**Background**

A regional plant protection service lends spraying equipment to smallholders and buys it by open tender. Its crews now walk steep and wet fields with knapsack sprayers. It wants a folding eight-rotor crop-spraying drone with a 10 L tank, carried in the back of a van and worked by one person. The maker has machining, sheet-metal and tube shops, electronics assembly, and outside suppliers for mouldings, castings, forgings, extrusions, composites and coatings.

**Goals**

- Carry 10 kg of liquid and empty the tank within 6 minutes of spraying.
- Fly ten minutes on a charge, taking off with a full tank.
- Total thrust at least 1.4 times the loaded weight.
- Fold or unfold by one person, without tools, in 5 minutes.
- Crews replace an arm, a leg or a motor with hand tools, from a small stock of common spares.

**Constraints**

- 500 aircraft a year.
- Tender price no more than €6,000 with one battery. Where price and mass conflict, price comes first.
- Folded, it fits a van rack of 900 x 900 mm, 600 mm high.
- No more than 14.5 kg with battery and empty tank.
- It uses the service's own battery packs: 44.4 V, 12 Ah, 195 x 151 x 70 mm, 4 kg, with leads at one end and a 150 A anti-spark plug.
- It survives a 3 g landing with a full tank, also when one side touches down first.
- It works in spray mist, dust and sun, and is rinsed with water every day. The tank must drain fully for a change of chemical.

---

**1. What the brief asks of each rotor**

At 24.5 kg loaded, each rotor lifts 30 N in hover. I size every arm for 50 N. The pack holds 12 Ah, so ten minutes allows about 72 A, or 3,200 W.

A 532 mm propeller needs about 0.72 N m at 4,100 rpm for 30 N: 0.72 x 429 rad/s = 309 W. At 77 % efficiency, eight take 3,200 W. An 18-inch propeller would fold smaller, but induced power rises with 1/diameter, to about 3,700 W, and the flight shortens to under nine minutes.

**2. Eight rotors inside a 900 mm square**

The rotors stand on an octagon of 1,520 mm diagonal. Neighbours are 582 mm apart, which leaves 50 mm between discs.

Eight radial arms hinged at the body's edge would each be 760 - 184 = 576 mm long. Folded down, they reach 613 mm with their 74 mm motor pods, over the 600 mm height. Instead, four fixed booms each end in a fork, 411 mm out, that carries two arms of 400 mm. The arms fold in pairs along the sides of a square, 58 mm apart, and a clip on each inner arm holds its neighbour.

A rigid propeller could turn across its arm and reach 357 + 266 = 623 mm from the middle, so the blades fold too. Each swings on a steel bush. A wave washer presses it with 42 N/mm x 0.5 mm = 21 N: enough friction to keep it folded, little enough to let it pull straight.

**3. A lock without play**

Full thrust bends the hinge with 50 N x 400 mm = 20 N m. A latch pin is quicker, but 0.1 mm of play over a 33 mm joint becomes 1.2 mm at the rotor. So fork and arm each carry half of a threaded barrel, and a sleeve screws over both. Its sloping flanks wedge the halves together. An O-ring brakes it against vibration. The hinge pin only carries the arm while it is unlocked.

**4. Tubes: price against mass**

Carbon tube and plate would save an estimated 0.9 kg. Aluminium 6061-T6 costs far less, and the brief puts price first.

- Arm, 28 x 1 mm: 50 N x 345 mm / 553 mm³ = 31 MPa at the first cross hole, which lies on the neutral axis.
- Boom, eight-sided, 38 x 30 x 1.2 mm: 100 N x 535 mm / about 1,290 mm³ = 41 MPa at the outer clamp. The flats stop it turning in fork and clamps.
- Clamps 49 mm apart turn 54 N m into 1,100 N at the inner one. M5 screws there tie the boom to both centre plates.

**5. Motor drive**

| Item | Needed | Given |
|---|---|---|
| Motor power | 1.2 N m at 5,200 rpm = 653 W | 770 W |
| Motor current | 1.2 / 0.0735 N m/A = 16 A | controller 25 A |
| Main supply | 8 x 18 A, the limit set in the controllers = 144 A | plug and fuse 150 A |

With all eight at that limit and 77 % efficiency, each motor gives 18 A x 44.4 V x 0.77 = 615 W, enough for about 48 N. The motor drives the hub directly. Its controller sits on the floor of a die-cast pod, finned underneath, in the rotor's wash. A plastic pod would need a separate heat sink.

**6. Tank, battery and legs**

The tank hangs between the legs on four pads, with the battery above it. On the canopy, the pack with tray and strap would stand 596 mm high and use up the rack's height. Here it slides in from the right between two rails up to a stop, and two straps close the way out.

The tank's sump slopes to an outlet that unscrews for draining and rinsing. Around the sump, 240 cm² of level floor would keep 12 ml in a film 0.5 mm deep, so that floor falls toward the sump by 1 in 20. Only a narrow rim round the sump, a flat 52 mm square round the outlet and the inserts' seats underneath are level. In an open sump, half a tank would surge from end to end. Its left and right sides are therefore folded 45 mm inward, which narrows the way from 186 to 96 mm. The folds end above the sump's floor, so that it drains. A pump of 2 L/min feeds four nozzles rated 0.6 L/min at 3 bar. They pass its flow at 3 x (0.5/0.6)² = 2.1 bar.

Legs are 20 x 1 mm tube, splayed 21°. Landing at 3 g on one skid puts 383 N on each of two legs: 383 N x 88 mm / 270 mm³ = 125 MPa below the bracket.

**7. Cables and hoses**

A power board between the plates feeds eight pairs of leads through the booms. They cross the hinges in slack loops and plug in inside the pods. The 6 mm hoses run outside and loop under the hinges; the side arms have wider loops, because they open away from their hose splitters. The pack's leads end at a panel socket under the nose.

**8. Making**

- Injection moulded: canopy in ASA; forks, arm roots, thread shells, sleeves, clips, blades, nozzle stems, leg brackets and skid tees in PA6-GF30. Parts are drafted, and seats that must be parallel are cut afterwards.
- Die-cast A380: pods and leg sockets, with bored seats. The frame's bolts are tightened on the sockets, so these are metal.
- Sawn and jig-drilled: booms, arms, legs and the extruded boom inserts. Foam sleeves are cut to length; skids are bent.
- Laser-cut: centre plates, cross plates, motor plates, hub straps and acetal hose tabs. The battery tray is also bent.
- Milled: boom clamps, propeller hubs, mast foot and knuckle.
- Others: rotomoulded HDPE tank (its mould parts left and right, which frees the folds, once the pins for the inserts are drawn), turned hinge pins and antenna seat, routed avionics deck, die-cut cushions, etched board.
- Bought: motors, controllers, pump, flow meter, nozzles, caps, avionics, connectors and fasteners.

**9. Assembly and service**

1. Fit socket and power board to the lower plate. Lay in the booms with their forks and close with the upper plate.
2. Bolt on the leg sockets. Fit tank, legs, skids, pump and cross plates.
3. Build each arm with its sleeve and pod, then pin it to its fork. Draw the leads through, plug them in and shut the pod with the motor.
4. Fit avionics, canopy, mast, balanced propellers and battery.

A motor comes off with its plate by four screws. Its phase wires have no plug, so its controller, held by two screws, is changed with it. An arm comes off after its leads and hose are freed and one pin is drawn. All eight arms share tube, root, thread shell and sleeve.

**10. Check against the brief**

Release waits for the buyer's answer on mass and all that is open below, including flights with half a tank and with 7 L, and the test of the rotors' automatic stop.

- Liquid, 10 kg: met as drawn, not yet as moulded. With a level floor and an open sump the tank would hold about 10.5 L; the slope takes 0.1 L and the folds 0.2 L, which leaves 10.2 L. Shrinkage 1 % greater each way would take 0.3 L, so the first tanks must be measured and the mould enlarged if they fall short.
- Emptying: met by the pump's rating, 10 / 2 = 5 minutes.
- Mass, 14.5 kg: missed; estimated at 16 kg with cables and hoses, mostly through aluminium. Carbon tube and plate would still leave 15.1 kg, at a higher price: will the buyer accept 16 kg?
- Thrust, 1.4 times the weight: not shown. At that mass, 8 x 48 N / 255 N = 1.5, but with assumed efficiency and nominal voltage. It must be measured on a stand with a nearly flat pack.
- Ten minutes: to be tested. At 26 kg, hover takes about 79 A, so a constantly full tank would flatten the pack in 9.1 minutes. Spraying lightens the load.
- Folded size: met, about 790 x 790 x 525 mm.
- Folding in 5 minutes: to be tested; nothing needs a tool.
- Repair with hand tools: met by the screwed joints, but a motor spare must include its controller.
- Service battery: met; the tray leaves 1 mm each side.
- 3 g landing: to be tested; only the leg tubes are calculated, and sockets, brackets and tees must be too.
- Full draining: to be tested. The sump and the floor around it slope, but between them runs a level rim, 2 mm wide and up to 10 mm at the corners. The flat round the outlet, 6 mm wide and up to 17 mm at its corners, must be sloped.
- Mist, dust, sun and rinsing: to be tested. Vents have membranes, and controllers are potted. UV-stabilised grades must still be specified for the tank and nylon parts.
- Price: not costed; this must be done for 500 a year before the tender. Aluminium tube and plate and the shared arm parts serve it.

Weak spots:

- A parked sleeve with a corner toward the neighbouring pod clears it by only about 0.1 mm, less than moulding tolerances, so its 42 mm over the corners must be reduced.
- The fork's half barrel is 1.75 mm thick under its thread, so wear needs testing. Bearing full thrust alone, it takes 50 N x 383 mm / 588 mm³ = 33 MPa; the nylon's fatigue strength, warm and damp, must be checked against that.
- The nozzles are unevenly spaced across the track, at 411, 582 and 411 mm.
- The tank's folds hinder surging fore and aft, but sideways the sump is open. The folds end at the level of half a tank; above them the broad top is open both ways. Both ways must be proved in flight with half a tank and with 7 L.
- There is no stop button: the pilot disarms by radio, then pulls the plug. If the radio fails on the ground, nobody may have to reach past turning blades, so the flight controller must be set to stop the rotors by itself whenever it stands on the ground, before take-off too, and has heard no signal for 1 s; this isn't in the model yet and has to be tested.

design.py (build123d, millimetres) builds the pieces and their assembly, and ends with product, the parts list, where each made piece names the folder of its shop programs. Its other words: bodies: what moves as one, the first standing still; joins: how the copies of a body hold; joints: a tree, each at 0 in the pose drawn; stops: copies that meet at the end of a range; cables: drawn only; order: each copy with the way it comes from, and how far; show: about six seconds of the product at work; bends: pressed aside as the other moves; carries: the load of its use; yearly: how many are made in a year; spec: the ratings, loads, sizes and flows of such a product; drives: what moves each axis; tools: tool points with their payload; balances: it walks, flies, swims or balances. Part 1 of 4:

FILE: design.py
"""Folding eight-rotor crop sprayer, 10 L, standing folded for transport. The nose is +y."""

import functools
import math

from build123d import *


# Layout: opened, the rotors stand on a regular octagon
AXIS_Z = 465  # booms and arms above the floor
MOTOR_DIAGONAL = 1520
BOOM_ANGLES = (45, 135, 225, 315)
FORK_R = MOTOR_DIAGONAL / 2 * math.sin(math.radians(22.5)) * math.sqrt(2)  # where the axes of two arms cross
PIN_X, PIN_Y = 11, 13  # hinge pin: along its stub from that crossing, and beside the stub's axis
ARM_L = 400  # hinge to rotor
FOLD_INNER, FOLD_OUTER = 96, 84
FOLDED_GAP = (FORK_R - PIN_Y * math.sqrt(2)) * math.sqrt(2) * math.sin(math.radians(FOLD_INNER - 90))
DRAFT, LEAD_IN = 0.6, 0.6
CAST_OUT, CAST_IN = 1.2, 1.8  # draft of die castings, outside and on cores
SHUT_OFF = 3  # lean of the faces on which a mould's cavity shuts on its core
M3_CLOSE, M3_CLEAR, M4_CLOSE, M5_CLEAR, SUNK_D = 3.1, 3.4, 4.1, 5.5, 6.8

BOOM_W, BOOM_H, BOOM_CORNER, BOOM_EDGE, BOOM_WALL = 38, 30, 5, 3, 1.2
BOOM_FROM, BOOM_L = 100, 278
CLAMP_R, CLAMP_PITCH = 136, 49  # two clamps a boom, their four screws on a square
CLAMP_W, CLAMP_H, CLAMP_T, CLAMP_SLIT = 58, 16.5, 12, 3
CLAMP_STATIONS = (CLAMP_R - CLAMP_PITCH / 2, CLAMP_R + CLAMP_PITCH / 2)
CLAMP_SCREWS = [(u, s * CLAMP_PITCH / 2) for u in CLAMP_STATIONS for s in (-1, 1)]
SCREW_PAIR = (-8.5, 8.5)
FORK_SCREWS = [(-32.5, 0), *[(-14.5, v) for v in SCREW_PAIR]]  # from the boom's outer end
ROOT_SCREWS = [(CLAMP_STATIONS[0], v) for v in SCREW_PAIR]  # they lead the boom's bending into both plates
INSERT_L, INSERT_FLOOR, INSERT_SIDE, INSERT_PLAY = 40, 7.5, 2, 0.1  # a stiffener in each end
ROOT_INSERT_L = 2 * (CLAMP_STATIONS[0] - BOOM_FROM)
INSERT_TOP = BOOM_H / 2 - BOOM_WALL - INSERT_PLAY

PLATE_T, PLATE_INSET, HATCH_D = 2, 3.2, 136
PLATE_BREAK = 0.3  # both edges of the lower plate's rim, which a hand meets under the canopy's skirt, are broken so much
PLATE_TOP = CLAMP_H + PLATE_T
CLINCH_HOLE, GROMMET_HOLE, GROMMET_BORE = 4.2, 14, 4
GROMMETS = ((-42, -84), (42, -84), (-42, 84), (-84, 42))
INLET_Y, INLET_W, INLET_T, INLET_SCREWS, INLET_PINS = 90, 30, 14, 40, 16  # the AS150U socket's panel holder
POST_D = 5.5

# Canopy
EAR_R, EAR_HALF, WAIST, CANOPY_WALL, CANOPY_EDGE = 184, 32, 112, 2.2, 3
CANOPY_COVE = 1.2  # inside, between roof and walls
SKIRT_Z, EAR_Z, RIM_Z, CROWN_Z = -27, 22.5, 30, 55
RIDGE_HALF, RIDGE_H = 17, (4, 13)  # the swell over each boom: at the ear's end, at the dome's foot
EAR_SCREWS = [(175, s * CLAMP_PITCH / 2) for s in (-1, 1)]
RIM_SCREWS = [(124, s * 38) for s in (-1, 1)]
SEAT_T, SEAT_D, BOSS_D = 2, 6.6, 10.4
VENT_ROWS, VENT_H, VENT_W, VENT_PITCH, LOUVRE_X, LOUVRE_L = (16, -11), 15, 2.6, 4.8, 29.5, 19
FILTER_W, FILTER_Z, FILTER_T = 86, (-22.5, 25.5), 0.4  # a membrane behind each field of vents

# Fork
SOCKET_WALL, SOCKET_L, SOCKET_PLAY = 3, 50, 0.05
SOCKET_CORNER, SOCKET_EDGE = 4.4, 5.2  # milled parallel; its corners stand off the boom's, to leave room for the cutter's radius
BOOM_END = BOOM_FROM + BOOM_L - FORK_R
ROOM_BACK, CHEEK_IN, CHEEK_OUT, CHEEK_WEB, LOBE_R = -17, 18.5, 23, 4.5, 12
BARREL_R, SPLIT_GAP = 18.4, 0.1
COLLAR_X, THREAD_X, STUB_END = 13, 17, 50  # from the hinge pin
COLLAR_R, COLLAR_HALF = 19.4, 17.45  # an inner arm's collar meets the fork at the end of its fold; an outer arm ends in the clip
THREAD_D, THREAD_CORE, THREAD_PITCH, THREAD_ANGLE, RIDGE_CREST = 34, 31.8, 8, 60, 2.3
RIB_POCKET, RIB_T, RIB_FLOOR = (4.8, 7.8), 2.2, 9
PIN_D, PIN_PLAY, PIN_HEAD_D, PIN_HEAD_H, PIN_SHANK, PIN_TAIL = 5, 0.06, 7, 1.8, 43.5, 7
PIN_RELIEF, PIN_SLOT = (3, 1.5), (1, 0.8)

TUBE_D, TUBE_WALL, TUBE_FROM, TUBE_L = 28, 1, 9, 355
GLUE_GAP = 0.05
LUG_R, LUG_WEB, FLANGE_T, SPIGOT_L, SPIGOT_BORE = 6.3, 5.4, 3, 55, 20
HINGE_WASHER_T, HINGE_END_PLAY = 1, 0.6  # more play than fork, lug and both washers scatter
LUG_HALF = CHEEK_IN - HINGE_WASHER_T - HINGE_END_PLAY / 2
CROSS_POSTS, CROSS_POST_D = (55, 185), 4  # the first pins the root, the second parks the sleeve
PEG_X, PEG_D = 30, 4  # clocks the thread shell
SLEEVE_L, SLEEVE_AF, SLEEVE_D, SLEEVE_NOSE, SLEEVE_TIP_D = 47, 38, 42, 8, 36
SLEEVE_LIP, SLEEVE_PLAY, SLEEVE_GROOVE, SLEEVE_THREAD_L = 4.5, 0.15, 2.4, 34
RING_BORE, RING_CORD, RING_GROOVE = 27.5, 1.5, 2  # O-ring 27.5 x 1.5 in the sleeve's lip, squeezed by a sixth
RING_Z = SLEEVE_L - SLEEVE_LIP / 2
CLIP_X, CLIP_W, CLIP_WALL, CLIP_SIDE, CLIP_MOUTH, CLIP_BEAD, CLIP_FOOT = 238, 20, 1.6, 1.8, 20, 1.3, 24  # the jaw lets go at about 30 N
CLIP_EAR, CLIP_EAR_W = 19.5, 6.4
CLIP_GRIP, CLIP_SLIT = 0.3, 2  # ring and jaw are so much smaller than the arm, and spring open on it
CLIP_R = (TUBE_D - CLIP_GRIP) / 2
JAW_X = FOLDED_GAP - CLIP_GRIP / 2  # the folded arm lies on the jaw's floor
TAB_L, TAB_W, TAB_T, TAB_HOSE, TAB_SLOT = 46, 17, 2, -12, (5, 2.2)
TIE_X, TIE_TURN, TIE_W, TIE_T, TIE_ROOM = 205, 35, 3.6, 1, 3.1  # ties for the hoses

# Motor pod
POD_R, POD_HALF, POD_WALL, POD_FLOOR, POD_EDGE = 37, 17, 2, 2, 5
DRAIN_X, DRAIN_D = -28, 3
POD_NECK, POD_NECK_R, POD_SLIT, POD_PLAY = 72, 16.2, 2.4, 0.1
POD_BLEND = ((-41, POD_NECK_R), (-35, 17.2), (-29, 21.5))  # the neck's half width where it runs into the bowl
POD_GATE = (10, 2.2)  # a land on which the gate is trimmed
LOCATOR_X, LOCATOR_Z = -60, 18  # the screw that clocks the pod on its arm
POD_SEAT = TUBE_FROM + TUBE_L - ARM_L
PINCH_X, PINCH_Z, PINCH_HALF = (-66, -57), -20, 4.75
POD_BOSS_R, POD_BOSS_D, POD_BOSS_FLOOR, POD_WELL_D, TAP_BOSS_D = 29.5, 9.6, 3, 6.2, 6.4
FIN_T, FIN_H, FIN_PITCH, FIN_COUNT, FIN_R = 1.8, 4, 6, 7, 24.5  # under the floor
MOTOR_PLATE_D, MOTOR_PLATE_T, PHASE_Y, PHASE_HOLE = 69.6, 3, 21.5, 9
ESC_SIZE, ESC_X, ESC_FOOT_Y, ESC_FOOT_T, PAD_T = (44, 26, 11), 5, 18, 3, 1
ESC_Z = POD_FLOOR + PAD_T - POD_HALF
ESC_PLUG, ESC_PLUG_AT, ESC_PINS = (12, 11.6, 5.3), (8, 0, 14), 3.5  # MR30: it passes beside the arm's cross posts

# 6010 outrunner, 24 teeth and 28 magnets
MOTOR_R, MOTOR_H, MOTOR_BASE_R, MOTOR_BASE_T, MOTOR_PCD = 34.5, 22, 26, 4, 32
STACK_R, STACK_Z, STACK_H, SHAFT_D = 30, 7, 10, 8
BEARING_Z, BEARING_D, BEARING_W, BELL_BOSS_T = (1.5, 10.5), 16, 5, 6
CIRCLIP, CIRCLIP_GAP, CIRCLIP_GROOVE, SHAFT_END = (7.6, 10.6, 0.8), 1, 0.9, -0.5

PIVOT_R, BLADE_L, ROOT_R, ROOT_T, WASHER_T = 22, 244, 9.5, 4.5, 0.8
HUB_W, HUB_T, HUB_BOSS_W, HUB_SCREW_R, PILOT_D, PILOT_DEPTH, PILOT_LEAD = 16, 8.5, 7, 6.2, 6, 3, 0.4
ROOT_PAD_X, ROOT_PAD, ROOT_PAD_H = 20, (18, 13), 0.4  # a raised tongue on both faces, where the blade leaves the hub
BLADE_SWING = 124  # each way from spread, until it meets the hub
NUT_POCKET, STRAP_W, STRAP_T = (11.5, 7.1, 6.3), 15, 2
BUSH_D, BUSH_L, BUSH_PLAY = 8, 6, 0.2  # the pivot screw is tightened on it alone
# A wave washer under the strap holds a folded blade, and lets a spinning one pull straight
WAVE_WASHER = (8.4, 14, 0.8)
HUB_H = HUB_T + BUSH_L
# station, leading edge, trailing edge, pitch angle, thickness, land at the edges, camber in per cent of the chord
BLADE_ROWS = ((10, ROOT_R, ROOT_R, 0, ROOT_T, ROOT_T, 0), (18, 11.5, 12, 5, 4.4, 3, 1), (29, 17, 20, 15, 4.2, 1.4, 2.5),
              (42, 20.5, 26.5, 20, 4, 0.9, 3.5), (60, 19.5, 24.5, 19, 3.8, 0.9, 4.5), (90, 16.5, 20.5, 14.5, 3.3, 0.9, 5),
              (130, 13, 15.5, 11, 2.7, 0.9, 5), (170, 10.5, 12, 8.5, 2.2, 0.9, 5), (210, 9, 9.5, 7, 1.8, 0.9, 5),
              (BLADE_L, 8.5, 8.5, 6.5, 1.5, 0.9, 5))
AEROFOIL = ((0, 0, 0), (0.08, 0.35, 0.6), (0.3, 0.95, 1), (0.65, 0.85, 0.66), (1, 0, 0))  # shares of chord, camber and thickness

# Spray nozzles
STEM_D, STEM_L, STEM_WALL, STEM_FLANGE_T, STEM_FOOT_D, STEM_FOOT_SCREWS = 18, 76, 2, 3.5, 32, 12.5
STEM_HEAD_W, STEM_HEAD_SCREWS, STEM_DRAIN = 20, 21, (2, 1)  # a groove across the foot drains the hollow
NOZZLE_TURNS = (180, 90, 90, 180)  # on their arms: opened, all four fans lie across the track
NOZZLE_L, NOZZLE_INLET_Z, NOZZLE_REACH, NOZZLE_FLANGE_T = 54, -22, 24, 6
HOSE_D, HOSE_BORE, SUCTION_D = 6, 4, 8
TEE_SIDE, SPLITTER_SIDE, FITTING_DROP = -11, 16, -8  # push-fit bodies, from the screws in their lugs
FITTING_REACH, SPLITTER_PORT, TEE_DROP = 16, 5.7, 9

LEG_D, LEG_WALL, LEG_SPLAY, LEG_FROM, LEG_L = 20, 1, 21, 8, 443
LEG_Y = CLAMP_R / math.sqrt(2)
LEG_TOP = AXIS_Z - PLATE_TOP
SKID_D, SKID_WALL, SKID_Z, SKID_HALF, SKID_BEND, SKID_TURN, SKID_TIP = 16, 1, 15, 222, 80, 22, 62
LEG_SPAN = (LEG_TOP - SKID_Z) / math.cos(math.radians(LEG_SPLAY))  # plate to skid, along the leg
SKID_X = LEG_Y + LEG_SPAN * math.sin(math.radians(LEG_SPLAY))
LEG_SEAT_D, LEG_DRILL_D, LEG_SLIT, LEG_SLIT_L = 20.2, 19.5, 2.2, 30  # bored for tube of 20 +-0.1, and slit, so that the cross bolt closes it
FITTING_D, FITTING_PLAY, FLANGE_SIDE, FLANGE_REACH, LEG_FLANGE_T, LEG_SOCKET_L = 25, 0.1, 60, 39, 3, 46
TEE_HALF, TEE_D, TEE_H, TEE_GAP = 16, 21, 42, 0.3
PAD_Z, PAD_THICK, PAD_FROM, PAD_HALF = 290, 4, 104, 46
PAD_TANK_D, TANK_WASHER = 7, (4.3, 12, 1.6)  # wide holes under DIN 7349 washers take the M4 screws however far the tank has shrunk
BRACKET_AT = (LEG_TOP - PAD_Z) / math.cos(math.radians(LEG_SPLAY))
BRACKET_UP, BRACKET_SEAT, BRACKET_DOWN = 60, 48, 48  # above its seat the bore widens
LEG_BOLTS = (34, BRACKET_AT + 38, LEG_SPAN - 30)  # from the plate, along the leg
CROSS_L, CROSS_W, CROSS_Y, CROSS_T = 268, 52, 131, 2
CROSS_SCREW_X, CROSS_SCREW_Y = 128, (17, 35)
FOAM_D, FOAM_L, FOAM_MID_L = 2 * SKID_Z, 104, 156

TANK_WALL, TANK_EDGE, TANK_BLEND, TANK_TOP, TANK_LEDGE = 3, 12, 6, 358, 292
TANK_PLAN = ((88, -128), (132, -62), (132, 56), (54, 226))
TANK_REAR = ((-106, TANK_LEDGE), (-128, 327), (-80, TANK_TOP))
SUMP_HALF, SUMP_Z, SUMP_FLOOR, SUMP_FLAT = (96, 87), 112, 82, 26
LEDGE_FALL, LEDGE_RIM = 0.05, 2  # the floor round the sump falls toward it, down to a narrow level rim
SURGE_FOLD, SURGE_FOLD_Z, SURGE_FOLD_R = ((54, 4, 108), (100, 8, 124)), 200, 3  # x, width and height of a fold's core, which is then rounded
NECK_Y, NECK_D, NECK_H, MOUTH_D = 160, 88, 24, 80
SPOUT_D, SPOUT_H, SPOUT_BLEND, OUTLET_HOLE, SEAL_T, SEAL_GAP = 36, 20, 2, 25, 2, 1.7  # the outlet screws off the sump's spout, to drain and to clean its strainer
SPOUT_Z, OUTLET_PORT = SUMP_FLOOR - SPOUT_H, (0, 28, 11.5)
NECK_PITCH, NECK_RIDGE, NECK_THREAD_Z, CAP_DEPTH, CAP_PLAY = 6, 1.5, -15, 17, 0.5  # two turns, from that far under the rim
TANK_SCREWS = [(x, y) for x in (-112, 112) for y in (-56, 56)]
TRAY_SCREWS = [(x, y) for x in (-106, 106) for y in (-56, 56)]
KNURL_D, KNURL_L, KNURL_MELT, WELL_FLANGE, WELL_FLANGE_D = 7, 9, 0.5, 2, 12  # heat-set inserts, in closed bosses
WELL_D, WELL_L = KNURL_D - KNURL_MELT, KNURL_L + 1.5

# Battery and its tray: the pack slides in from the right between two rails, leads last, up to a stop
BATTERY_SIZE, BATTERY_PLAY, TRAY_L, TRAY_T, TRAY_BEND = (195, 151, 70), 1, 224, 1.5, 1.5
RAIL_H, RAIL_CORNER, STOP_W, STOP_RELIEF, TRAY_WINDOW = 14, 5, 40, 3, (68, 84)
TRAY_SLOT = (8, 4.8)  # ISO 273 coarse for M4; the four point at the middle, so they centre the tray however far the tank has shrunk
TRAY_HALF = BATTERY_SIZE[1] / 2 + BATTERY_PLAY - TRAY_BEND  # where the rails' bends begin
STOP_X = TRAY_BEND - BATTERY_SIZE[0] / 2
CUSHION_L, CUSHION_W, CUSHION_T, CUSHION_CORNER, CUSHION_Y = 180, 18, 3, 4, 64
TRAY_Z = TANK_TOP + WELL_FLANGE
BATTERY_Z = TRAY_Z + TRAY_T + CUSHION_T
BELT_Y, BELT_W, BELT_T = 35, 20, 1.2

# Pump and flow meter under the rear cross plate
PUMP_Z, PUMP_X, PUMP_SCREWS = -29, -14, [(x, y) for x in (-2, 40) for y in (-17, 17)]
METER_X, METER_SCREWS = 84, (-13, 13)

BOARD_SIDE, BOARD_CORNER, BOARD_T, BOARD_POSTS, BOARD_LIFT, DECK_LIFT = 96, 4, 1.6, 41, 6, 30
BOARD_Z = BOARD_LIFT - CLAMP_H
DECK_Z, DECK_SIDE, DECK_T, DECK_WAIST = BOARD_Z + BOARD_T + DECK_LIFT, 92, 2, 38
OUTLET_V, OUTLET_SIZE, OUTLET_NOSE, OUTLET_PINS, OUTLET_PADS, PLUG_L = 11, (5.5, 15.5, 8.4), 7.7, 7.2, 7.65, 16  # XT60PW-F
PLUG_GRIP = 0.02
TERMINALS, TERMINAL_SIZE, TERMINAL_PINS, TERMINAL_HOLE = ((18, 0), (0, 18)), (10, 10, 12), 2.54, 1.475  # press-fit terminal M5, 4 x 4 pins
BOOT_WALL = 1
AUX_OUTLETS, AUX_PINS = ((14, -21), (-21, -21)), 5  # XT30 sockets for the power module and the pump driver
CONTROLLER_SIZE, CONTROLLER_PAD = (44, 68, 16), 3
MODULE_SIZE, MODULE_R, RECEIVER_SIZE = (24, 40, 12), 88, (22, 36, 9)

# Antenna mast and status lamp
MAST_U, MAST_V, MAST_TURN, MAST_PIVOT_Z = 245, -10, -151, 30
FOOT_W, FOOT_T, FOOT_EAR, FOOT_EAR_L, FOOT_PLAY, FOOT_KEY = 20, 3, 4, 13, 0.3, (5.6, 3.4)  # the key: a slot for an M3 hexagon head
KNUCKLE_L, KNUCKLE_W, NOSE_L, NOSE_D, ROD_D, ROD_FROM, ROD_L = 32, 8, 26, 5.5, 4, 34, 104
PUCK_D, PUCK_T, PUCK_LEAD_TURN, SEAT_DISC_D, SEAT_CONE_L = 47, 11, -125, 32, 12
LAMP_U, LAMP_SIZE, LAMP_TIES = 215, (38, 26, 18), (-8, 15)

ON_FLOOR = (Align.CENTER, Align.CENTER, Align.MIN)
HANGING = (Align.CENTER, Align.CENTER, Align.MAX)
SLOPE, LEAN_OUT, LEAN_IN = (math.tan(math.radians(angle)) for angle in (DRAFT, CAST_OUT, CAST_IN))


# ---------------------------------------------------------------- sketches that several pieces share

def outline(points, plane=Plane.XY, radius=0):
    """A closed polygon on a plane, with its corners rounded if a radius is given."""
    with BuildSketch(plane) as sketch:
        with BuildLine():
            Polyline(*points, close=True)
        make_face()
        if radius:
            fillet(sketch.vertices(), radius)
    return sketch.sketch


def turned(points):
    """A round part from its half section, (radius, z)."""
    with BuildPart() as part:
        revolve(outline(points, Plane.XZ), Axis.Z)
    return part.part


def boom_points(grow=0.0):
    """The boom's eight-sided section, grown all round."""
    w, h = BOOM_W / 2 + grow, BOOM_H / 2 + grow
    c = BOOM_CORNER + grow * (2 - math.sqrt(2))
    return [(w, h - c), (w - c, h), (c - w, h), (-w, h - c), (-w, c - h), (c - w, -h), (w - c, -h), (w, c - h)]


def on_booms(points, angles=BOOM_ANGLES):
    """Points given along and across a boom, on each of the booms."""
    return [tuple(Vector(u, v).rotate(Axis.Z, a))[:2] for a in angles for u, v in points]


def body_plan(inset, z=0.0):
    """Four ears, joined by hollow arcs."""
    corners = on_booms([(EAR_R - inset, inset - EAR_HALF), (EAR_R - inset, EAR_HALF - inset)])
    waists = on_booms([(WAIST - inset, 0)], [a + 45 for a in BOOM_ANGLES])
    with BuildSketch(Plane.XY.offset(z)) as plan:
        with BuildLine():
            for k in range(4):
                Line(corners[2 * k], corners[2 * k + 1])
                ThreePointArc(corners[2 * k + 1], waists[k], corners[(2 * k + 2) % 8])
        make_face()
    return plan.sketch


def helix_ridge(section, turns, pitch=THREAD_PITCH):
    """A right-hand thread about Z, one solid a turn; section: (radius, height) where it crosses +X at z = 0."""
    path = Wire([Edge.make_helix(pitch, pitch, section[0][0])])
    one = Solid.sweep(outline(section, Plane.XZ).face(), path, is_frenet=True)
    return [Pos(Z=k * pitch) * one for k in turns]


def neck_thread(d, play, turns):
    """A thread of 6 mm pitch on a neck of the tank, below its rim, z = 0; with play, the cap's groove."""
    r, crest = d / 2 - 0.4, d / 2 + NECK_RIDGE + play
    section = [(r, -1.7 - play), (crest, -0.6 - play), (crest, 0.6 + play), (r, 1.7 + play)]
    return [Pos(Z=NECK_THREAD_Z) * Rot(Z=90) * turn for turn in helix_ridge(section, turns, NECK_PITCH)]


def lock_thread(crest, width, foot):
    """The trapezoid of the arm's lock, for the barrel's ridge and the sleeve's groove alike."""
    half = width / 2 + (crest - foot) * math.tan(math.radians(THREAD_ANGLE / 2))
    return [(foot, -half), (crest, -width / 2), (crest, width / 2), (foot, half)]


@functools.cache
def half_barrel(side):
    """Half of the threaded barrel that the sleeve screws on, along X from the hinge pin; side +1 is the fork's."""
    core, crest, length = THREAD_CORE / 2, THREAD_D / 2, STUB_END - THREAD_X
    with BuildPart() as barrel:
        Cylinder(core, length + 4 * THREAD_PITCH, rotation=(0, 0, 100), align=ON_FLOOR)
        for turn in helix_ridge(lock_thread(crest, RIDGE_CREST, core - 0.3), range(1, 7)):
            add(turn)
        start = THREAD_PITCH * 2
        keep = [(0, start), (crest + 1, start), (crest + 1, start + length - 3), (core - 0.4, start + length), (0, start + length)]
        revolve(outline(keep, Plane.XZ.rotated((0, 0, 100))), Axis.Z, mode=Mode.INTERSECT)
        split(bisect_by=Plane((side * SPLIT_GAP, 0, 0), z_dir=(side, 0, 0)))
    return Plane.YZ.offset(THREAD_X - 2 * THREAD_PITCH) * barrel.part


# ---------------------------------------------------------------- centre body

def board_posts():
    return on_booms([(BOARD_POSTS, BOARD_POSTS)])


def make_lower_plate():
    with BuildPart() as plate:
        extrude(body_plan(PLATE_INSET), PLATE_T)
        fillet(plate.edges().filter_by(Axis.Z), 2)
        with Locations(*on_booms(CLAMP_SCREWS + RIM_SCREWS), *board_posts(), *on_booms(EAR_SCREWS[:1], BOOM_ANGLES[3:])):
            Hole(M3_CLEAR / 2)
        with Locations(*on_booms(ROOT_SCREWS)):
            Hole(M5_CLEAR / 2)
        with Locations(*GROMMETS):
            Hole(GROMMET_HOLE / 2)
        with BuildSketch():
            with Locations((0, INLET_Y)):
                RectangleRounded(INLET_W + 0.4, INLET_T + 0.4, 2)
                with GridLocations(INLET_SCREWS, 0, 2, 1):
                    Circle(M3_CLEAR / 2)
        extrude(amount=PLATE_T, mode=Mode.SUBTRACT)
    return plate.part


def make_upper_plate():
    with BuildPart() as plate:
        extrude(body_plan(PLATE_INSET), PLATE_T)
        fillet(plate.edges().filter_by(Axis.Z), 2)
        Hole(HATCH_D / 2)
        with Locations(*on_booms(CLAMP_SCREWS + RIM_SCREWS)):
            Hole(M3_CLEAR / 2)
        with Locations(*on_booms(ROOT_SCREWS)):
            Hole(M5_CLEAR / 2)
        with Locations(*on_booms(EAR_SCREWS)):
            Hole(CLINCH_HOLE / 2)
    return plate.part


def clamp_profile(slit=CLAMP_SLIT):
    with BuildSketch() as profile:
        RectangleRounded(CLAMP_W, 2 * CLAMP_H, 1)
        add(outline(boom_points(), radius=BOOM_EDGE), mode=Mode.SUBTRACT)
        if slit:
            Rectangle(CLAMP_W, slit, align=(Align.MIN, Align.CENTER), mode=Mode.SUBTRACT)
    return profile.sketch


def make_boom_clamp():
    """A slit collar, lying flat: the boom's axis is Z, and the plates bear on its long sides."""
    with BuildPart() as clamp:
        extrude(clamp_profile(), CLAMP_T / 2, both=True)
        with Locations(Plane.XZ), GridLocations(CLAMP_PITCH, 0, 2, 1):
            Hole(M3_CLEAR / 2)
    return clamp.part


def make_root_clamp():
    """The inner collar also passes the screws of the boom's root."""
    with BuildPart() as clamp:
        add(make_boom_clamp())
        with Locations(Plane.XZ), Locations(*[(v, 0) for v in SCREW_PAIR]):
            Hole(M5_CLEAR / 2)
    return clamp.part


def crown_height(u, v):
    """The canopy's top: a rim that falls toward the ears, a square-shouldered dome, and a swell over each boom."""
    ease = lambda t: (c := min(max(t, 0), 1)) * c * (3 - 2 * c)
    x, y = abs(u - v) / math.sqrt(2), abs(u + v) / math.sqrt(2)
    along, across = max(abs(u), abs(v)), min(abs(u), abs(v))
    rim = EAR_Z + (RIM_Z - EAR_Z) * ease((EAR_R + 8 - math.hypot(u, v)) / (EAR_R - WAIST + 8))
    dome = (CROWN_Z - RIM_Z) * max(1 - (x ** 2.8 + y ** 2.8) / (WAIST + 4) ** 2.8, 0) ** 1.6
    swell = RIDGE_H[0] + (RIDGE_H[1] - RIDGE_H[0]) * (EAR_R - along) / (EAR_R - WAIST)
    ridge = swell * math.exp(-(across / RIDGE_HALF) ** 3) * ease((along - 40) / 60)
    return rim + (dome ** 3 + ridge ** 3) ** (1 / 3)


@functools.cache
def canopy_form(wall):
    """The canopy as a solid; with a wall, the room under it."""
    steps = range(-EAR_R - 8, EAR_R + 9, 12)
    sections = []
    for u in steps:
        line = [Vector(u, v, crown_height(u, v) - wall * 1.05).rotate(Axis.Z, 45) for v in steps]
        sections.append(Edge.make_spline(line, parameters=list(steps)))
    crown = Shell.make_loft([Wire([section]) for section in sections]).face()
    floor = SKIRT_Z - bool(wall)
    with BuildPart() as form:
        extrude(body_plan(wall - 1, floor), CROWN_Z + 5 - floor, taper=1)
        fillet([e for e in form.edges() if e.bounding_box().size.Z > 20], CANOPY_EDGE + 0.5 - wall)
        extrude(crown, 100, dir=(0, 0, 1), mode=Mode.SUBTRACT)
        fillet([e for e in form.edges() if min(v.Z for v in e.vertices()) > 0], CANOPY_COVE if wall else CANOPY_EDGE)
    return form.part


def vent_slots(side):
    """The slots of the front (+1) or rear (-1) wall, as the side core that forms them."""
    with BuildPart() as slots:
        with BuildSketch(Plane.XZ.offset(-side * (WAIST - 6))):
            for z in VENT_ROWS:
                with Locations((0, z)):
                    with GridLocations(VENT_PITCH, 0, 3, 1):
                        SlotOverall(VENT_H, VENT_W, rotation=90)
                    with GridLocations(2 * LOUVRE_X, VENT_H - 2 * VENT_W, 2, 2):
                        SlotOverall(LOUVRE_L, VENT_W)
        extrude(amount=-side * 20)
    return slots.part


def boom_notches():
    half, top = BOOM_W / 2 + 0.5, BOOM_H / 2 + 0.5
    shoulder, floor = top - 4, SKIRT_Z - 1
    mouth = half + (shoulder - floor) * math.tan(math.radians(SHUT_OFF))
    notch = [(mouth, floor), (half, shoulder), (half - 4, top), (4 - half, top), (-half, shoulder), (-mouth, floor)]
    with BuildPart() as notches:
        for angle in BOOM_ANGLES:
            extrude(outline(notch, Plane.YZ.rotated((0, 0, angle)).offset(EAR_R)), 4, both=True)
    return notches.part


def canopy_bosses():
    """They stand on the upper plate, and end in the roof."""
    with BuildPart() as bosses:
        for u, v in EAR_SCREWS + RIM_SCREWS:
            with Locations(*[(x, y, PLATE_TOP) for x, y in on_booms([(u, v)])]):
                Cone(BOSS_D / 2 - 0.2, BOSS_D / 2, crown_height(u, v) - CANOPY_WALL - PLATE_TOP + 1.2, align=ON_FLOOR)
    return bosses.part


def screw_wells():
    with BuildPart() as wells:
        with Locations(*[(x, y, PLATE_TOP + SEAT_T) for x, y in on_booms(EAR_SCREWS + RIM_SCREWS)]):
            Cone(SEAT_D / 2, SEAT_D / 2 + 0.4, 20, align=ON_FLOOR)
            Cylinder(M3_CLEAR / 2, SEAT_T, align=HANGING)
    return wells.part


def make_canopy():
    """Its origin lies on the booms' plane."""
    with BuildPart() as canopy:
        add(canopy_form(0))
        add(canopy_form(CANOPY_WALL), mode=Mode.SUBTRACT)
        add(canopy_bosses())
        add([screw_wells(), boom_notches(), vent_slots(-1), vent_slots(1)], mode=Mode.SUBTRACT)
    return canopy.part


def make_power_board():
    with BuildPart() as board:
        with BuildSketch():
            RectangleRounded(BOARD_SIDE, BOARD_SIDE, BOARD_CORNER)
            with GridLocations(2 * BOARD_POSTS, 2 * BOARD_POSTS, 2, 2):
                Circle(1.6, mode=Mode.SUBTRACT)
            with Locations(*TERMINALS), GridLocations(TERMINAL_PINS, TERMINAL_PINS, 4, 4):
                Circle(TERMINAL_HOLE / 2, mode=Mode.SUBTRACT)
            with Locations(*AUX_OUTLETS), GridLocations(AUX_PINS, 0, 2, 1):
                Circle(1.8 / 2, mode=Mode.SUBTRACT)
            with PolarLocations(BOARD_SIDE / 2 - OUTLET_PADS, 4), GridLocations(0, 2 * OUTLET_V, 1, 2), GridLocations(0, OUTLET_PINS, 1, 2):
                Circle(2.7 / 2, mode=Mode.SUBTRACT)
        extrude(amount=BOARD_T)
    return board.part


def make_avionics_deck():
    """Hollow sides leave the signal leads a way up to the flight controller."""
    with BuildPart() as deck:
        with BuildSketch() as plan:
            Rectangle(DECK_SIDE, DECK_SIDE)
            with PolarLocations(DECK_WAIST + DECK_SIDE, 4):
                Circle(DECK_SIDE, mode=Mode.SUBTRACT)
            fillet(plan.vertices(), 4)
            with GridLocations(2 * BOARD_POSTS, 2 * BOARD_POSTS, 2, 2):
                Circle(M3_CLEAR / 2, mode=Mode.SUBTRACT)
        extrude(amount=DECK_T)
    return deck.part


# ---------------------------------------------------------------- booms and forks

BOOM_HOLES = FORK_SCREWS + [(u - BOOM_FROM - BOOM_L, v) for u, v in ROOT_SCREWS]
ROOT_INSERT_HOLES = [(-ROOT_INSERT_L / 2, v) for v in SCREW_PAIR]


def make_boom():
    """Along X, its outer end at the origin."""
    with BuildPart() as boom:
        extrude(outline(boom_points(), Plane.YZ, BOOM_EDGE), BOOM_L, dir=(-1, 0, 0))
        extrude(outline(boom_points(-BOOM_WALL), Plane.YZ, BOOM_EDGE - BOOM_WALL), BOOM_L, dir=(-1, 0, 0), mode=Mode.SUBTRACT)
        with Locations(*BOOM_HOLES):
            Hole(M5_CLEAR / 2)
    return boom.part


def insert_sections():
    room = (BOOM_W - 2 * (BOOM_WALL + INSERT_PLAY + INSERT_SIDE), BOOM_H - 2 * (BOOM_WALL + INSERT_PLAY + INSERT_FLOOR))
    corners = [(x * room[0] / 2, y * room[1] / 2) for x, y in ((1, 1), (-1, 1), (-1, -1), (1, -1))]
    return outline(boom_points(-BOOM_WALL - INSERT_PLAY), radius=BOOM_EDGE - BOOM_WALL), outline(corners, radius=3)


def stiffener(length, screws):
    """A length of the extrusion that fits the boom, tapped M5 from above and below."""
    outside, room = insert_sections()
    with BuildPart() as insert:
        extrude(Plane.YZ * outside, length, dir=(-1, 0, 0))
        extrude(Plane.YZ * room, length, dir=(-1, 0, 0), mode=Mode.SUBTRACT)
        with Locations(*screws):
            Hole(5 / 2)
    return insert.part


def make_boom_insert():
    return stiffener(INSERT_L, FORK_SCREWS)


def make_root_insert():
    return stiffener(ROOT_INSERT_L, ROOT_INSERT_HOLES)


STUB = Rot(Z=-45)  # the right-hand stub in the fork's frame; the left one is this turned over
FORK_PINS = [tuple((STUB * Pos(PIN_X, -PIN_Y)).position * 1)[:2]]
FORK_PINS.append((FORK_PINS[0][0], -FORK_PINS[0][1]))


def fork_room():
    """The side core between the right-hand cheeks, which also forms the stub's hollow."""
    reach = 70
    with BuildPart() as room:
        gap = [(0, CHEEK_IN - 0.17), (-reach, CHEEK_IN - 0.17 + reach * SLOPE), (-reach, 0.17 - CHEEK_IN - reach * SLOPE), (0, 0.17 - CHEEK_IN)]
        extrude(outline(gap, Plane.YZ), reach, both=True)
        plan = [(ROOM_BACK, 0), (ROOM_BACK - reach * SLOPE * 2, -reach), (reach, -reach), (SPLIT_GAP * math.sqrt(2), 0)]
        extrude(outline(plan), reach, both=True, mode=Mode.INTERSECT)
        with Locations(STUB * Pos(X=reach / 2)):
            Cylinder(TUBE_D / 2 + 0.15, reach + 30, rotation=(0, 90, 0))
        split(bisect_by=Plane.XZ)
    return room.part


def socket_section(x, stock=0.0):
    """The boom's seat, which bears on its four broad faces."""
    w, h, c = BOOM_W / 2 + SOCKET_PLAY - stock, BOOM_H / 2 + SOCKET_PLAY - stock, SOCKET_CORNER
    half = [(w, h - c), (w - c, h), (c - w, h), (-w, h - c)]
    return outline(half + [(-u, -v) for u, v in half], Plane.YZ.offset(x), SOCKET_EDGE)


def fork_socket():
    """The side core for the boom's socket, with stock on it, and for the cables' way behind it."""
    with BuildPart() as socket:
        extrude(socket_section(BOOM_END, 0.7), SOCKET_L + 20, dir=(-1, 0, 0), taper=-DRAFT)
        extrude(outline(boom_points(-BOOM_WALL), Plane.YZ.offset(BOOM_END)), ROOM_BACK + 1 - BOOM_END, dir=(1, 0, 0), taper=1)
    return socket.part


def fork_moulding():
    """X runs along the boom; the origin is where the stubs' axes cross. Each stub is half a threaded barrel."""
    back, collar = BOOM_END - SOCKET_L, PIN_X + COLLAR_X
    side, lean = BOOM_W / 2 + SOCKET_WALL, CHEEK_OUT * SLOPE * 1.5
    cheek = on_booms([(CHEEK_WEB - 3, CHEEK_WEB), (collar, CHEEK_WEB), (collar, -PIN_Y - LOBE_R / 2), (PIN_X + LOBE_R / 2, -PIN_Y - LOBE_R),
                      (PIN_X - LOBE_R / 2, -PIN_Y - LOBE_R)], [-45]) + [(ROOM_BACK - 3, 0.2 - side), (ROOM_BACK - 3, 2)]
    with BuildPart() as half:
        with BuildSketch() as plan:
            add(outline(cheek))
            fillet([v for v in plan.vertices() if v.Y < -side - 1], LOBE_R - 3)
        extrude(amount=CHEEK_OUT, taper=DRAFT)
        mirror(about=Plane.XY)
        with BuildPart(mode=Mode.PRIVATE) as stub:
            rise = [(0, 0), (0, BARREL_R), (collar, BARREL_R), (collar + 0.6, COLLAR_R), (PIN_X + THREAD_X - 0.1, COLLAR_R), (PIN_X + THREAD_X, THREAD_CORE / 2), (PIN_X + THREAD_X, 0)]
            revolve(outline(rise), Axis.X)
            split(bisect_by=Plane.XZ.offset(-SPLIT_GAP), keep=Keep.BOTTOM)
            add(Pos(X=PIN_X) * half_barrel(1))
        add(STUB * stub.part)
        split(bisect_by=Plane.XZ)
        add(fork_room(), mode=Mode.SUBTRACT)
    with BuildPart() as pockets:
        for way in (1, -1):
            with BuildSketch(Plane.XY.offset(way * RIB_FLOOR)):
                with Locations(((BOOM_END + ROOM_BACK - 2.5) / 2, 0)), GridLocations(RIB_POCKET[0] + RIB_T, RIB_POCKET[1] + RIB_T, 2, 4):
                    RectangleRounded(*RIB_POCKET, 0.8)
            extrude(amount=way * CHEEK_OUT, taper=-1)
        extrude(outline(boom_points(1.2), Plane.YZ), SOCKET_L, both=True, mode=Mode.SUBTRACT)
    with BuildPart() as fork:
        extrude(outline(boom_points(SOCKET_WALL), Plane.YZ.offset(back)), ROOM_BACK - 1 - back, dir=(1, 0, 0))
        ramp = [(BOOM_END - 3, BOOM_H / 2 + SOCKET_WALL), (ROOM_BACK - 2, CHEEK_OUT)]
        extrude(outline(ramp + [(x, -z) for x, z in ramp[::-1]], Plane.XZ), side, both=True)
        flank = [(side - lean, CHEEK_OUT + 1), (side, 0), (side - lean, -CHEEK_OUT - 1)]
        extrude(outline(flank + [(-y, z) for y, z in flank[::-1]], Plane.YZ), 2 * SOCKET_L, both=True, mode=Mode.INTERSECT)
        add(half.part)
        add(Rot(X=180) * half.part)
        add(fork_socket(), mode=Mode.SUBTRACT)
        add(pockets.part, mode=Mode.SUBTRACT)
        with Locations(*[(BOOM_END + x, y) for x, y in FORK_SCREWS]):
            Hole(M5_CLEAR / 2)
        with Locations(*[(x, y, CHEEK_OUT) for x, y in FORK_PINS]):
            Hole(PIN_HEAD_D / 2 + 0.2, PIN_HEAD_H + 0.2)
    return fork.part


def make_fork():
    """The boom's seat is milled, so that its whole length bears the rotors' moment; the pins' holes are reamed in line."""
    with BuildPart() as fork:
        add(fork_moulding())
        extrude(socket_section(BOOM_END), SOCKET_L, dir=(-1, 0, 0), mode=Mode.SUBTRACT)
        with Locations(*FORK_PINS):
            Hole(PIN_D / 2)
    return fork.part


def pin_profile():
    """(radius, z) from the tail's end to the head's top."""
    r, head, end = (PIN_D - PIN_PLAY) / 2, PIN_HEAD_D / 2, -PIN_SHANK - PIN_TAIL
    return [(1.5, end), (2, end + 0.5), (2, -PIN_SHANK), (r - 0.3, -PIN_SHANK), (r, 0.3 - PIN_SHANK), (r, 0), (head, 0), (head, PIN_HEAD_H)]


def make_hinge_pin():
    """A slotted shoulder pin with an M4 tail; the origin is under its head."""
    with BuildPart() as pin:
        revolve(outline([(0, -PIN_SHANK - PIN_TAIL), *pin_profile(), (0, PIN_HEAD_H)], Plane.XZ), Axis.Z)
        with BuildSketch(Plane.XY.offset(-PIN_SHANK)):
            Circle(PIN_D)
            Circle(PIN_RELIEF[0] / 2, mode=Mode.SUBTRACT)
        extrude(amount=-PIN_RELIEF[1], mode=Mode.SUBTRACT)
        with Locations((0, 0, PIN_HEAD_H)):
            Box(2 * PIN_HEAD_D, *PIN_SLOT, align=HANGING, mode=Mode.SUBTRACT)
    return pin.part


# ---------------------------------------------------------------- arms: X along the arm, the hinge pin at (0, -PIN_Y)

def make_arm_tube():
    """All its holes are drilled in one jig, so those for the screws of pod and clip set them square to the hinge. It fits either way up."""
    with BuildPart() as tube:
        with BuildSketch(Plane.YZ.offset(TUBE_FROM)):
            Circle(TUBE_D / 2)
            Circle(TUBE_D / 2 - TUBE_WALL, mode=Mode.SUBTRACT)
        extrude(amount=TUBE_L)
        with Locations(Plane.XZ), Locations(*[(x, 0) for x in CROSS_POSTS]):
            Hole(CROSS_POST_D / 2 + 0.05)
        with Locations(Plane.XZ), Locations((PEG_X, 0)):
            Cylinder(PEG_D / 2 + 0.05, TUBE_D, align=ON_FLOOR, mode=Mode.SUBTRACT)
        with Locations(Plane.XZ), Locations((CLIP_X, 0)):
            Cylinder(M3_CLOSE / 2, TUBE_D, align=ON_FLOOR, mode=Mode.SUBTRACT)
        with Locations((ARM_L + LOCATOR_X, 0)):
            Hole(M3_CLOSE / 2)
    return tube.part


def root_bore():
    back, end = TUBE_FROM - FLANGE_T - 0.7, TUBE_FROM + SPIGOT_L + 20
    with BuildPart() as bore:
        revolve(outline([(back, 0), (back, SPIGOT_BORE / 2), (end, SPIGOT_BORE / 2 + (end - back) * SLOPE), (end, 0)]), Axis.X)
    return bore.part


def root_moulding():
    """The hinge lug, on a hollow spigot that is glued and pinned in the tube."""
    r, back, end = TUBE_D / 2 - TUBE_WALL - GLUE_GAP, TUBE_FROM - FLANGE_T, TUBE_FROM + SPIGOT_L
    core = turned([(0, 0), (PIN_D / 2 - 0.5, 0), (PIN_D / 2 - 0.2, LUG_HALF - LEAD_IN), (PIN_D / 2 - 0.2 + LEAD_IN, LUG_HALF), (0, LUG_HALF)])
    with BuildPart() as root:
        with BuildSketch():
            with Locations((0, -PIN_Y)):
                Circle(LUG_R)
            with Locations((0, -PIN_Y - 0.5)):
                Rectangle(TUBE_FROM - 1, LUG_WEB, align=(Align.MIN, Align.MIN))
            with Locations((back - 0.3, -0.5)):
                Rectangle(FLANGE_T, PIN_Y, align=(Align.MIN, Align.MAX))
        extrude(amount=LUG_HALF, taper=1)
        mirror(about=Plane.XY)
        shape = [(back + 0.3, TUBE_D / 2), (TUBE_FROM, TUBE_D / 2), (TUBE_FROM, r), (end - 1, r), (end, r - 0.6), (end, 0), (back, 0)]
        revolve(outline(shape), Axis.X)
        add(root_bore(), mode=Mode.SUBTRACT)
        with Locations(Pos(Y=-PIN_Y), Pos(Y=-PIN_Y) * Rot(X=180)):
            add(core, mode=Mode.SUBTRACT)
    return root.part


def make_arm_root():
    with BuildPart() as root:
        add(root_moulding())
        with Locations((0, -PIN_Y)):
            Hole(PIN_D / 2)
        with Locations(Plane.XZ), Locations((CROSS_POSTS[0], 0)):
            Hole(CROSS_POST_D / 2 + 0.05)
    return root.part


def make_thread_shell():
    """The arm's half of the threaded barrel, glued on the tube."""
    with BuildPart() as shell:
        with Locations(Plane.YZ.offset(TUBE_FROM)):
            Cylinder(THREAD_CORE / 2, THREAD_X - TUBE_FROM, align=ON_FLOOR)
        with BuildSketch(Plane.YZ.offset(COLLAR_X)):
            Ellipse(COLLAR_R, COLLAR_HALF)
        extrude(amount=THREAD_X - COLLAR_X)
        split(bisect_by=Plane.XZ.offset(SPLIT_GAP))
        add(half_barrel(-1))
        with Locations(Plane.YZ):
            Hole(TUBE_D / 2 + GLUE_GAP, 2 * STUB_END)
        with Locations(Plane.XZ.offset(TUBE_D / 2 - TUBE_WALL + 0.1)), Locations((PEG_X, 0)):
            Cylinder(PEG_D / 2, 1.5, align=ON_FLOOR)
    return shell.part


def sleeve_blank():
    """As moulded: its bore has draft, and stock for the lathe."""
    bore, lip = THREAD_CORE / 2 - 0.1, TUBE_D / 2 + SLEEVE_PLAY
    with BuildPart() as blank:
        with BuildSketch():
            RegularPolygon(SLEEVE_AF / 2, 6, major_radius=False, rotation=30)
        extrude(amount=SLEEVE_L, taper=DRAFT)
        shape = [(bore, 1), (bore + 1, 0), (SLEEVE_D / 2, 0), (SLEEVE_D / 2 - SLEEVE_L * SLOPE, SLEEVE_L - SLEEVE_NOSE), (SLEEVE_TIP_D / 2, SLEEVE_L),
                 (lip, SLEEVE_L), (lip, SLEEVE_L - SLEEVE_LIP), (bore - SLEEVE_L * SLOPE, SLEEVE_L - SLEEVE_LIP)]
        revolve(outline(shape, Plane.XZ), Axis.Z, mode=Mode.INTERSECT)
    return blank.part


def make_lock_sleeve():
    """Along Z from its mouth. The thread is cut after moulding, into a relief; drawn up against the collar, its flanks wedge the barrel's
    halves onto the arm, and the O-ring in its lip brakes it against turning back."""
    root = THREAD_D / 2 + SLEEVE_PLAY
    with BuildPart() as sleeve:
        add(sleeve_blank())
        Cylinder(THREAD_CORE / 2 + SLEEVE_PLAY, SLEEVE_THREAD_L + 1, align=ON_FLOOR, mode=Mode.SUBTRACT)
        for turn in helix_ridge(lock_thread(root, SLEEVE_GROOVE, THREAD_CORE / 2 - 0.5), range(-1, 5)):
            add(turn & Box(50, 50, 2 * (SLEEVE_THREAD_L + 4), mode=Mode.PRIVATE), mode=Mode.SUBTRACT)
        with Locations((0, 0, SLEEVE_THREAD_L)):
            Cylinder(root + 0.1, SLEEVE_L - SLEEVE_LIP - SLEEVE_THREAD_L, align=ON_FLOOR, mode=Mode.SUBTRACT)
        with Locations((0, 0, RING_Z)):
            Cylinder(RING_BORE / 2 + RING_CORD, RING_GROOVE, mode=Mode.SUBTRACT)
    return sleeve.part


def clip_moulding():
    """A slit ring for the inner arm (Z) and a jaw with beaded lips for the outer one; the ribbed boss under the ring takes the hose tab."""
    r, outside, half = CLIP_R, CLIP_R + CLIP_WALL, CLIP_W / 2
    bead, lean = CLIP_MOUTH / 2 + CLIP_BEAD, half * SLOPE
    lip = JAW_X + math.sqrt((r + CLIP_BEAD - 0.2) ** 2 - bead ** 2)
    with BuildPart() as clip:
        with BuildSketch():
            SlotCenterPoint((JAW_X / 2, 0), (0, 0), 2 * outside)
            with Locations((lip, 0)):
                Rectangle(TUBE_D, 2 * TUBE_D, align=(Align.MIN, Align.CENTER), mode=Mode.SUBTRACT)
        extrude(amount=half, taper=DRAFT)
        with Locations((lip, bead), (lip, -bead)):
            Cone(CLIP_BEAD, CLIP_BEAD - lean, half, align=ON_FLOOR)
        with BuildSketch():
            with Locations((0, -r)):
                Rectangle(CLIP_WALL, CLIP_FOOT - r, align=(Align.CENTER, Align.MAX))
            with Locations((-r, 0)):
                Rectangle(CLIP_EAR - r, CLIP_WALL, align=(Align.MAX, Align.CENTER))
        extrude(amount=half, taper=DRAFT)
        with Locations((0, 0), (JAW_X, 0)):
            Cone(r, r + lean, half, align=ON_FLOOR, mode=Mode.SUBTRACT)
        with BuildSketch():
            Rectangle(JAW_X / 2, CLIP_SLIT, align=(Align.MIN, Align.CENTER))
        extrude(amount=half, taper=-DRAFT, mode=Mode.SUBTRACT)
        with BuildSketch(Plane.XY.offset(half)) as window:
            with Locations((JAW_X / 2, 0)):
                Rectangle(JAW_X, 2 * (outside - CLIP_SIDE + lean))
            with Locations((0, 0), (JAW_X, 0)):
                Circle(outside - lean, mode=Mode.SUBTRACT)
            fillet(window.vertices(), 0.8)
        extrude(amount=-half, taper=DRAFT, mode=Mode.SUBTRACT)
        mirror(about=Plane.XY)
        with Locations(Plane.XZ.offset(CLIP_FOOT)):
            Cylinder(3.1, CLIP_FOOT - r - 0.5, align=HANGING)
            Hole(1.1, 8.5)
        with Locations(Plane.YZ.offset(-CLIP_EAR)):
            Cylinder(CLIP_EAR_W / 2, CLIP_EAR - r - 0.5, align=ON_FLOOR)
        at_root = lambda p: min(abs(p.X), abs(p.Y)) < CLIP_EAR_W and r + 1 < -min(p.X, p.Y) < outside + 0.1
        fillet([e for e in clip.edges() if all(at_root(e @ t) for t in (0, 0.5, 1)) and e.is_interior and not e.is_closed], CLIP_WALL / 2)
    return clip.part


def make_arm_clip():
    """The screw in its ear enters a hole in the arm, so that the clip can't turn up into the blades."""
    with BuildPart() as clip:
        add(clip_moulding())
        with Locations(Plane.YZ):
            Cylinder(3 / 2, CLIP_EAR, align=HANGING, mode=Mode.SUBTRACT)
    return clip.part


def make_hose_tab():
    with BuildPart() as tab:
        with BuildSketch():
            SlotCenterPoint(((TAB_W / 2 - TAB_L) / 2, 0), (0, 0), TAB_W)
            Circle(1.6, mode=Mode.SUBTRACT)
            with Locations((TAB_HOSE, 0)), GridLocations(2 * TIE_ROOM + TAB_SLOT[1], 0, 2, 1):  # for the hose's tie
                SlotOverall(*TAB_SLOT, rotation=90, mode=Mode.SUBTRACT)
        extrude(amount=TAB_T)
    return tab.part


# ---------------------------------------------------------------- motor pod and propeller: Z is the rotor's axis

def pod_room():
    """The inside of the bowl, with its four screw bosses standing out from the wall."""
    floor, seat, r = POD_FLOOR - POD_HALF, POD_HALF - MOTOR_PLATE_T, POD_R - POD_WALL
    with BuildPart() as room:
        with Locations((0, 0, floor)):
            Cone(r - (POD_HALF - floor) * LEAN_IN, r, POD_HALF - floor, align=ON_FLOOR)
        fillet(room.edges().sort_by(Axis.Z)[0], POD_EDGE - POD_WALL)
        with BuildSketch(Plane.XY.offset(seat)):
            with PolarLocations(POD_BOSS_R + 4, 4, 45):
                SlotCenterToCenter(8, POD_BOSS_D)
        extrude(amount=floor - seat - 1, taper=-CAST_IN, mode=Mode.SUBTRACT)
    return room.part


def pod_core():
    """The side core in the neck: it leaves stock on the arm's seat, and opens the leads' way into the bowl."""
    r, rim = TUBE_D / 2 - 0.2, POD_NECK_R + 0.5
    seat = r - (POD_NECK + POD_SEAT) * LEAN_OUT
    with BuildPart() as core:
        mouth = [(-POD_NECK - 20, 0), (-POD_NECK - 20, rim), (-POD_NECK, rim), (-POD_NECK, r + 1), (1 - POD_NECK, r)]
        revolve(outline([*mouth, (POD_SEAT, seat), (POD_SEAT, seat - 2), (POD_SEAT + 6, seat - 2.4), (POD_SEAT + 6, 0)]), Axis.X)
    return core.part


POD_TAPS = [(ESC_X, s * ESC_FOOT_Y) for s in (-1, 1)] + [(s * STEM_HEAD_SCREWS, 0) for s in (-1, 1)]

def pod_moulding():
    """A bowl with a slit neck that is pinched on the arm. It stands in the rotor's wash and is the heat sink of the controller on its floor."""
    lean = POD_HALF * LEAN_OUT
    with BuildPart() as pod:
        revolve(outline([(0, -POD_HALF), (POD_R - lean, -POD_HALF), (POD_R, 0), (POD_R - lean, POD_HALF), (0, POD_HALF)], Plane.XZ), Axis.Z)
        fillet(pod.edges().filter_by(GeomType.CIRCLE).sort_by(Axis.Z)[0], POD_EDGE)
        for x, half in POD_BLEND:
            with BuildSketch(Plane.YZ.offset(x)):
                Ellipse(half, POD_NECK_R)
        loft()
        with Locations(Plane.YZ.offset(-POD_NECK)):
            Cylinder(POD_NECK_R, POD_NECK + POD_BLEND[0][0], align=ON_FLOOR)
        with BuildSketch(Plane.XY.offset(-POD_NECK_R + 2)):
            with Locations((sum(PINCH_X) / 2, 0)):
                RectangleRounded(19, 2 * PINCH_HALF + 0.3, 1)
        extrude(amount=PINCH_Z - 4.5 + POD_NECK_R - 2, taper=1.6)
        with Locations((LOCATOR_X, 0, LOCATOR_Z)):
            Cone(TAP_BOSS_D / 2 + 0.3, TAP_BOSS_D / 2, LOCATOR_Z - TUBE_D / 2, align=HANGING)
        with BuildSketch(Plane.XY.offset(-POD_HALF)):
            for k in range(FIN_COUNT):
                y = (k - FIN_COUNT // 2) * FIN_PITCH
                with Locations((0, y)):
                    SlotOverall(min(ESC_SIZE[0], round(2 * math.sqrt(FIN_R ** 2 - y ** 2))), FIN_T)
        extrude(amount=-FIN_H, taper=3)
        with Locations(*[(x, y, -POD_HALF) for x, y in POD_TAPS]):
            Cone(TAP_BOSS_D / 2, TAP_BOSS_D / 2 + 0.3, FIN_H, align=HANGING)
        fillet([e for wire in pod.faces().filter_by(Plane.XY).sort_by(SortBy.AREA)[-2].inner_wires() for e in wire.edges()], 0.6)
        with Locations((POD_R + 0.1, 0, 0)):
            Box(POD_WALL, *POD_GATE, align=(Align.MAX, Align.CENTER, Align.CENTER))
        add(pod_room(), mode=Mode.SUBTRACT)
        add(pod_core(), mode=Mode.SUBTRACT)
        with BuildSketch(Plane.XY.offset(-TUBE_D / 2 + 1.5)):
            with Locations((-POD_NECK, 0)):
                SlotOverall(54, POD_SLIT)
        extrude(amount=-15, taper=-CAST_IN, mode=Mode.SUBTRACT)
        seat = POD_HALF - MOTOR_PLATE_T - POD_BOSS_FLOOR
        with Locations((0, 0, seat)), PolarLocations(POD_BOSS_R, 4, 45):
            Cone(POD_WELL_D / 2 + (seat + POD_HALF) * LEAN_IN, POD_WELL_D / 2, seat + POD_HALF, align=HANGING, mode=Mode.SUBTRACT)
            Cone(M3_CLEAR / 2 + 0.2, M3_CLEAR / 2, POD_BOSS_FLOOR, align=ON_FLOOR, mode=Mode.SUBTRACT)
        with Locations((DRAIN_X, 0, -POD_HALF)):
            Cone(DRAIN_D / 2 + 0.2, DRAIN_D / 2, POD_FLOOR, align=ON_FLOOR, mode=Mode.SUBTRACT)
    return pod.part


def make_motor_pod():
    with BuildPart() as pod:
        add(pod_moulding())
        with Locations(Plane.YZ.offset(POD_SEAT)):
            Cylinder((TUBE_D + POD_PLAY) / 2, POD_NECK, align=HANGING, mode=Mode.SUBTRACT)
        with Locations(Plane.XZ), Locations(*[(x, PINCH_Z) for x in PINCH_X]):
            Hole(M3_CLEAR / 2)
        with Locations(*POD_TAPS):
            Hole(3 / 2)
        with Locations((LOCATOR_X, 0)):
            Cylinder(3 / 2, LOCATOR_Z, align=ON_FLOOR, mode=Mode.SUBTRACT)
    return pod.part


def make_motor_plate():
    """Carries the motor, and shuts the pod."""
    with BuildPart() as plate:
        Cylinder(MOTOR_PLATE_D / 2, MOTOR_PLATE_T, align=ON_FLOOR)
        Hole(6)
        with Locations((0, PHASE_Y)):
            Hole(PHASE_HOLE / 2)
        with PolarLocations(POD_BOSS_R, 4, 45):
            Hole(3 / 2)
        with Locations(Rot(X=180)), PolarLocations(MOTOR_PCD / 2, 4, 45):
            CounterSinkHole(M3_CLEAR / 2, SUNK_D / 2, counter_sink_angle=90)
    return plate.part


def make_propeller_hub():
    """Piloted on the motor's shaft; pockets underneath hold the blades' lock nuts."""
    with BuildPart() as hub:
        with BuildSketch():
            SlotCenterToCenter(2 * PIVOT_R, HUB_W)
        extrude(amount=HUB_T)
        with BuildSketch():
            SlotCenterToCenter(2 * HUB_SCREW_R, HUB_BOSS_W)
        extrude(amount=HUB_H)
        Cylinder(PILOT_D / 2, PILOT_DEPTH, align=ON_FLOOR, mode=Mode.SUBTRACT)
        Cone(PILOT_D / 2 + PILOT_LEAD, PILOT_D / 2, PILOT_LEAD, align=ON_FLOOR, mode=Mode.SUBTRACT)
        with BuildSketch():
            with GridLocations(2 * PIVOT_R, 0, 2, 1):
                SlotOverall(*NUT_POCKET[:2])
        extrude(amount=NUT_POCKET[2], mode=Mode.SUBTRACT)
        Hole(3 / 2)
        with GridLocations(2 * HUB_SCREW_R, 0, 2, 1):
            Hole(M3_CLOSE / 2)
        with GridLocations(2 * PIVOT_R, 0, 2, 1):
            Hole(M4_CLOSE / 2)
    return hub.part


def make_hub_strap():
    with BuildPart() as strap:
        with BuildSketch():
            SlotCenterToCenter(2 * PIVOT_R, STRAP_W)
            with GridLocations(HUB_SCREW_R, 0, 3, 1):
                Circle(M3_CLEAR / 2, mode=Mode.SUBTRACT)
            with GridLocations(2 * PIVOT_R, 0, 2, 1):
                Circle(4.2 / 2, mode=Mode.SUBTRACT)
        extrude(amount=STRAP_T)
    return strap.part


def blade_stations(count=27):
    """The blade's rows at even steps, on curves that never overshoot the given ones."""
    rates = [[(q - p) / (b[0] - a[0]) for p, q in zip(a, b)] for a, b in zip(BLADE_ROWS, BLADE_ROWS[1:])]
    slopes = [rates[0], *([2 * p * q / (p + q) if p * q > 0 else 0 for p, q in zip(a, b)] for a, b in zip(rates, rates[1:])), rates[-1]]
    for i in range(count):
        x = BLADE_ROWS[0][0] + i * (BLADE_L - BLADE_ROWS[0][0]) / (count - 1)
        k = min(sum(row[0] <= x for row in BLADE_ROWS), len(rates)) - 1
        h = BLADE_ROWS[k + 1][0] - BLADE_ROWS[k][0]
        t = (x - BLADE_ROWS[k][0]) / h
        yield [(1 + 2 * t) * (1 - t) ** 2 * a + t * (1 - t) ** 2 * h * p + t * t * (3 - 2 * t) * b + t * t * (t - 1) * h * q
               for a, b, p, q in zip(BLADE_ROWS[k], BLADE_ROWS[k + 1], slopes[k], slopes[k + 1])]


def camber_line(row):
    """(y, z) from the leading edge, toward +Y, to the trailing edge."""
    x, lead, trail, pitch, thick, land, camber = row
    chord, rise = lead + trail, math.tan(math.radians(pitch))
    return [(y := lead - along * chord, y * rise + arch * chord * camber / 100) for along, arch, _ in AEROFOIL]


def blade_section(row):
    """An under-cambered aerofoil across the blade."""
    x, thick, land = row[0], *row[4:6]
    halves = [(land + (thick - land) * swell) / 2 for *_, swell in AEROFOIL]
    upper, lower = ([(y, z + way * half) for (y, z), half in zip(camber_line(row), halves)] for way in (1, -1))
    with BuildSketch(Plane.YZ.offset(x)) as section:
        with BuildLine():
            for points in (upper, lower):
                add(Edge.make_spline([Vector(p) for p in points], parameters=[along for along, *_ in AEROFOIL]))
            Line(upper[0], lower[0])
            Line(upper[-1], lower[-1])
        make_face()
    return section.sketch


@functools.cache
def make_blade_ccw():
    """Along X from its pivot, where it swings on a steel bush."""
    rows = list(blade_stations())
    with BuildPart() as pad:
        loft([blade_section([*row[:4], row[4] + 2 * ROOT_PAD_H, row[5] + 2 * ROOT_PAD_H, row[6]]) for row in rows[:5]])
        with BuildSketch(), Locations((ROOT_PAD_X, 0)):
            SlotOverall(*ROOT_PAD)
        extrude(amount=2 * ROOT_T, both=True, mode=Mode.INTERSECT)
    with BuildPart() as blade:
        loft([blade_section(row) for row in rows])
        add(pad.part)
        with BuildSketch():
            Circle(ROOT_R)
            Rectangle(BLADE_ROWS[0][0], 2 * ROOT_R, align=(Align.MIN, Align.CENTER))
        extrude(amount=ROOT_T / 2, both=True)
        Hole((BUSH_D + BUSH_PLAY) / 2)
    return blade.part


def make_blade_cw():
    with BuildPart() as blade:
        add(mirror(make_blade_ccw(), Plane.XZ, mode=Mode.PRIVATE))
    return blade.part


def drilling(d, depth):
    """What a twist drill takes out, down from the origin."""
    with BuildPart() as room:
        revolve(outline([(0, 0), (d / 2, 0), (d / 2, -depth), (0, -depth - 0.3 * d)], Plane.XZ), Axis.Z)
    return room.part
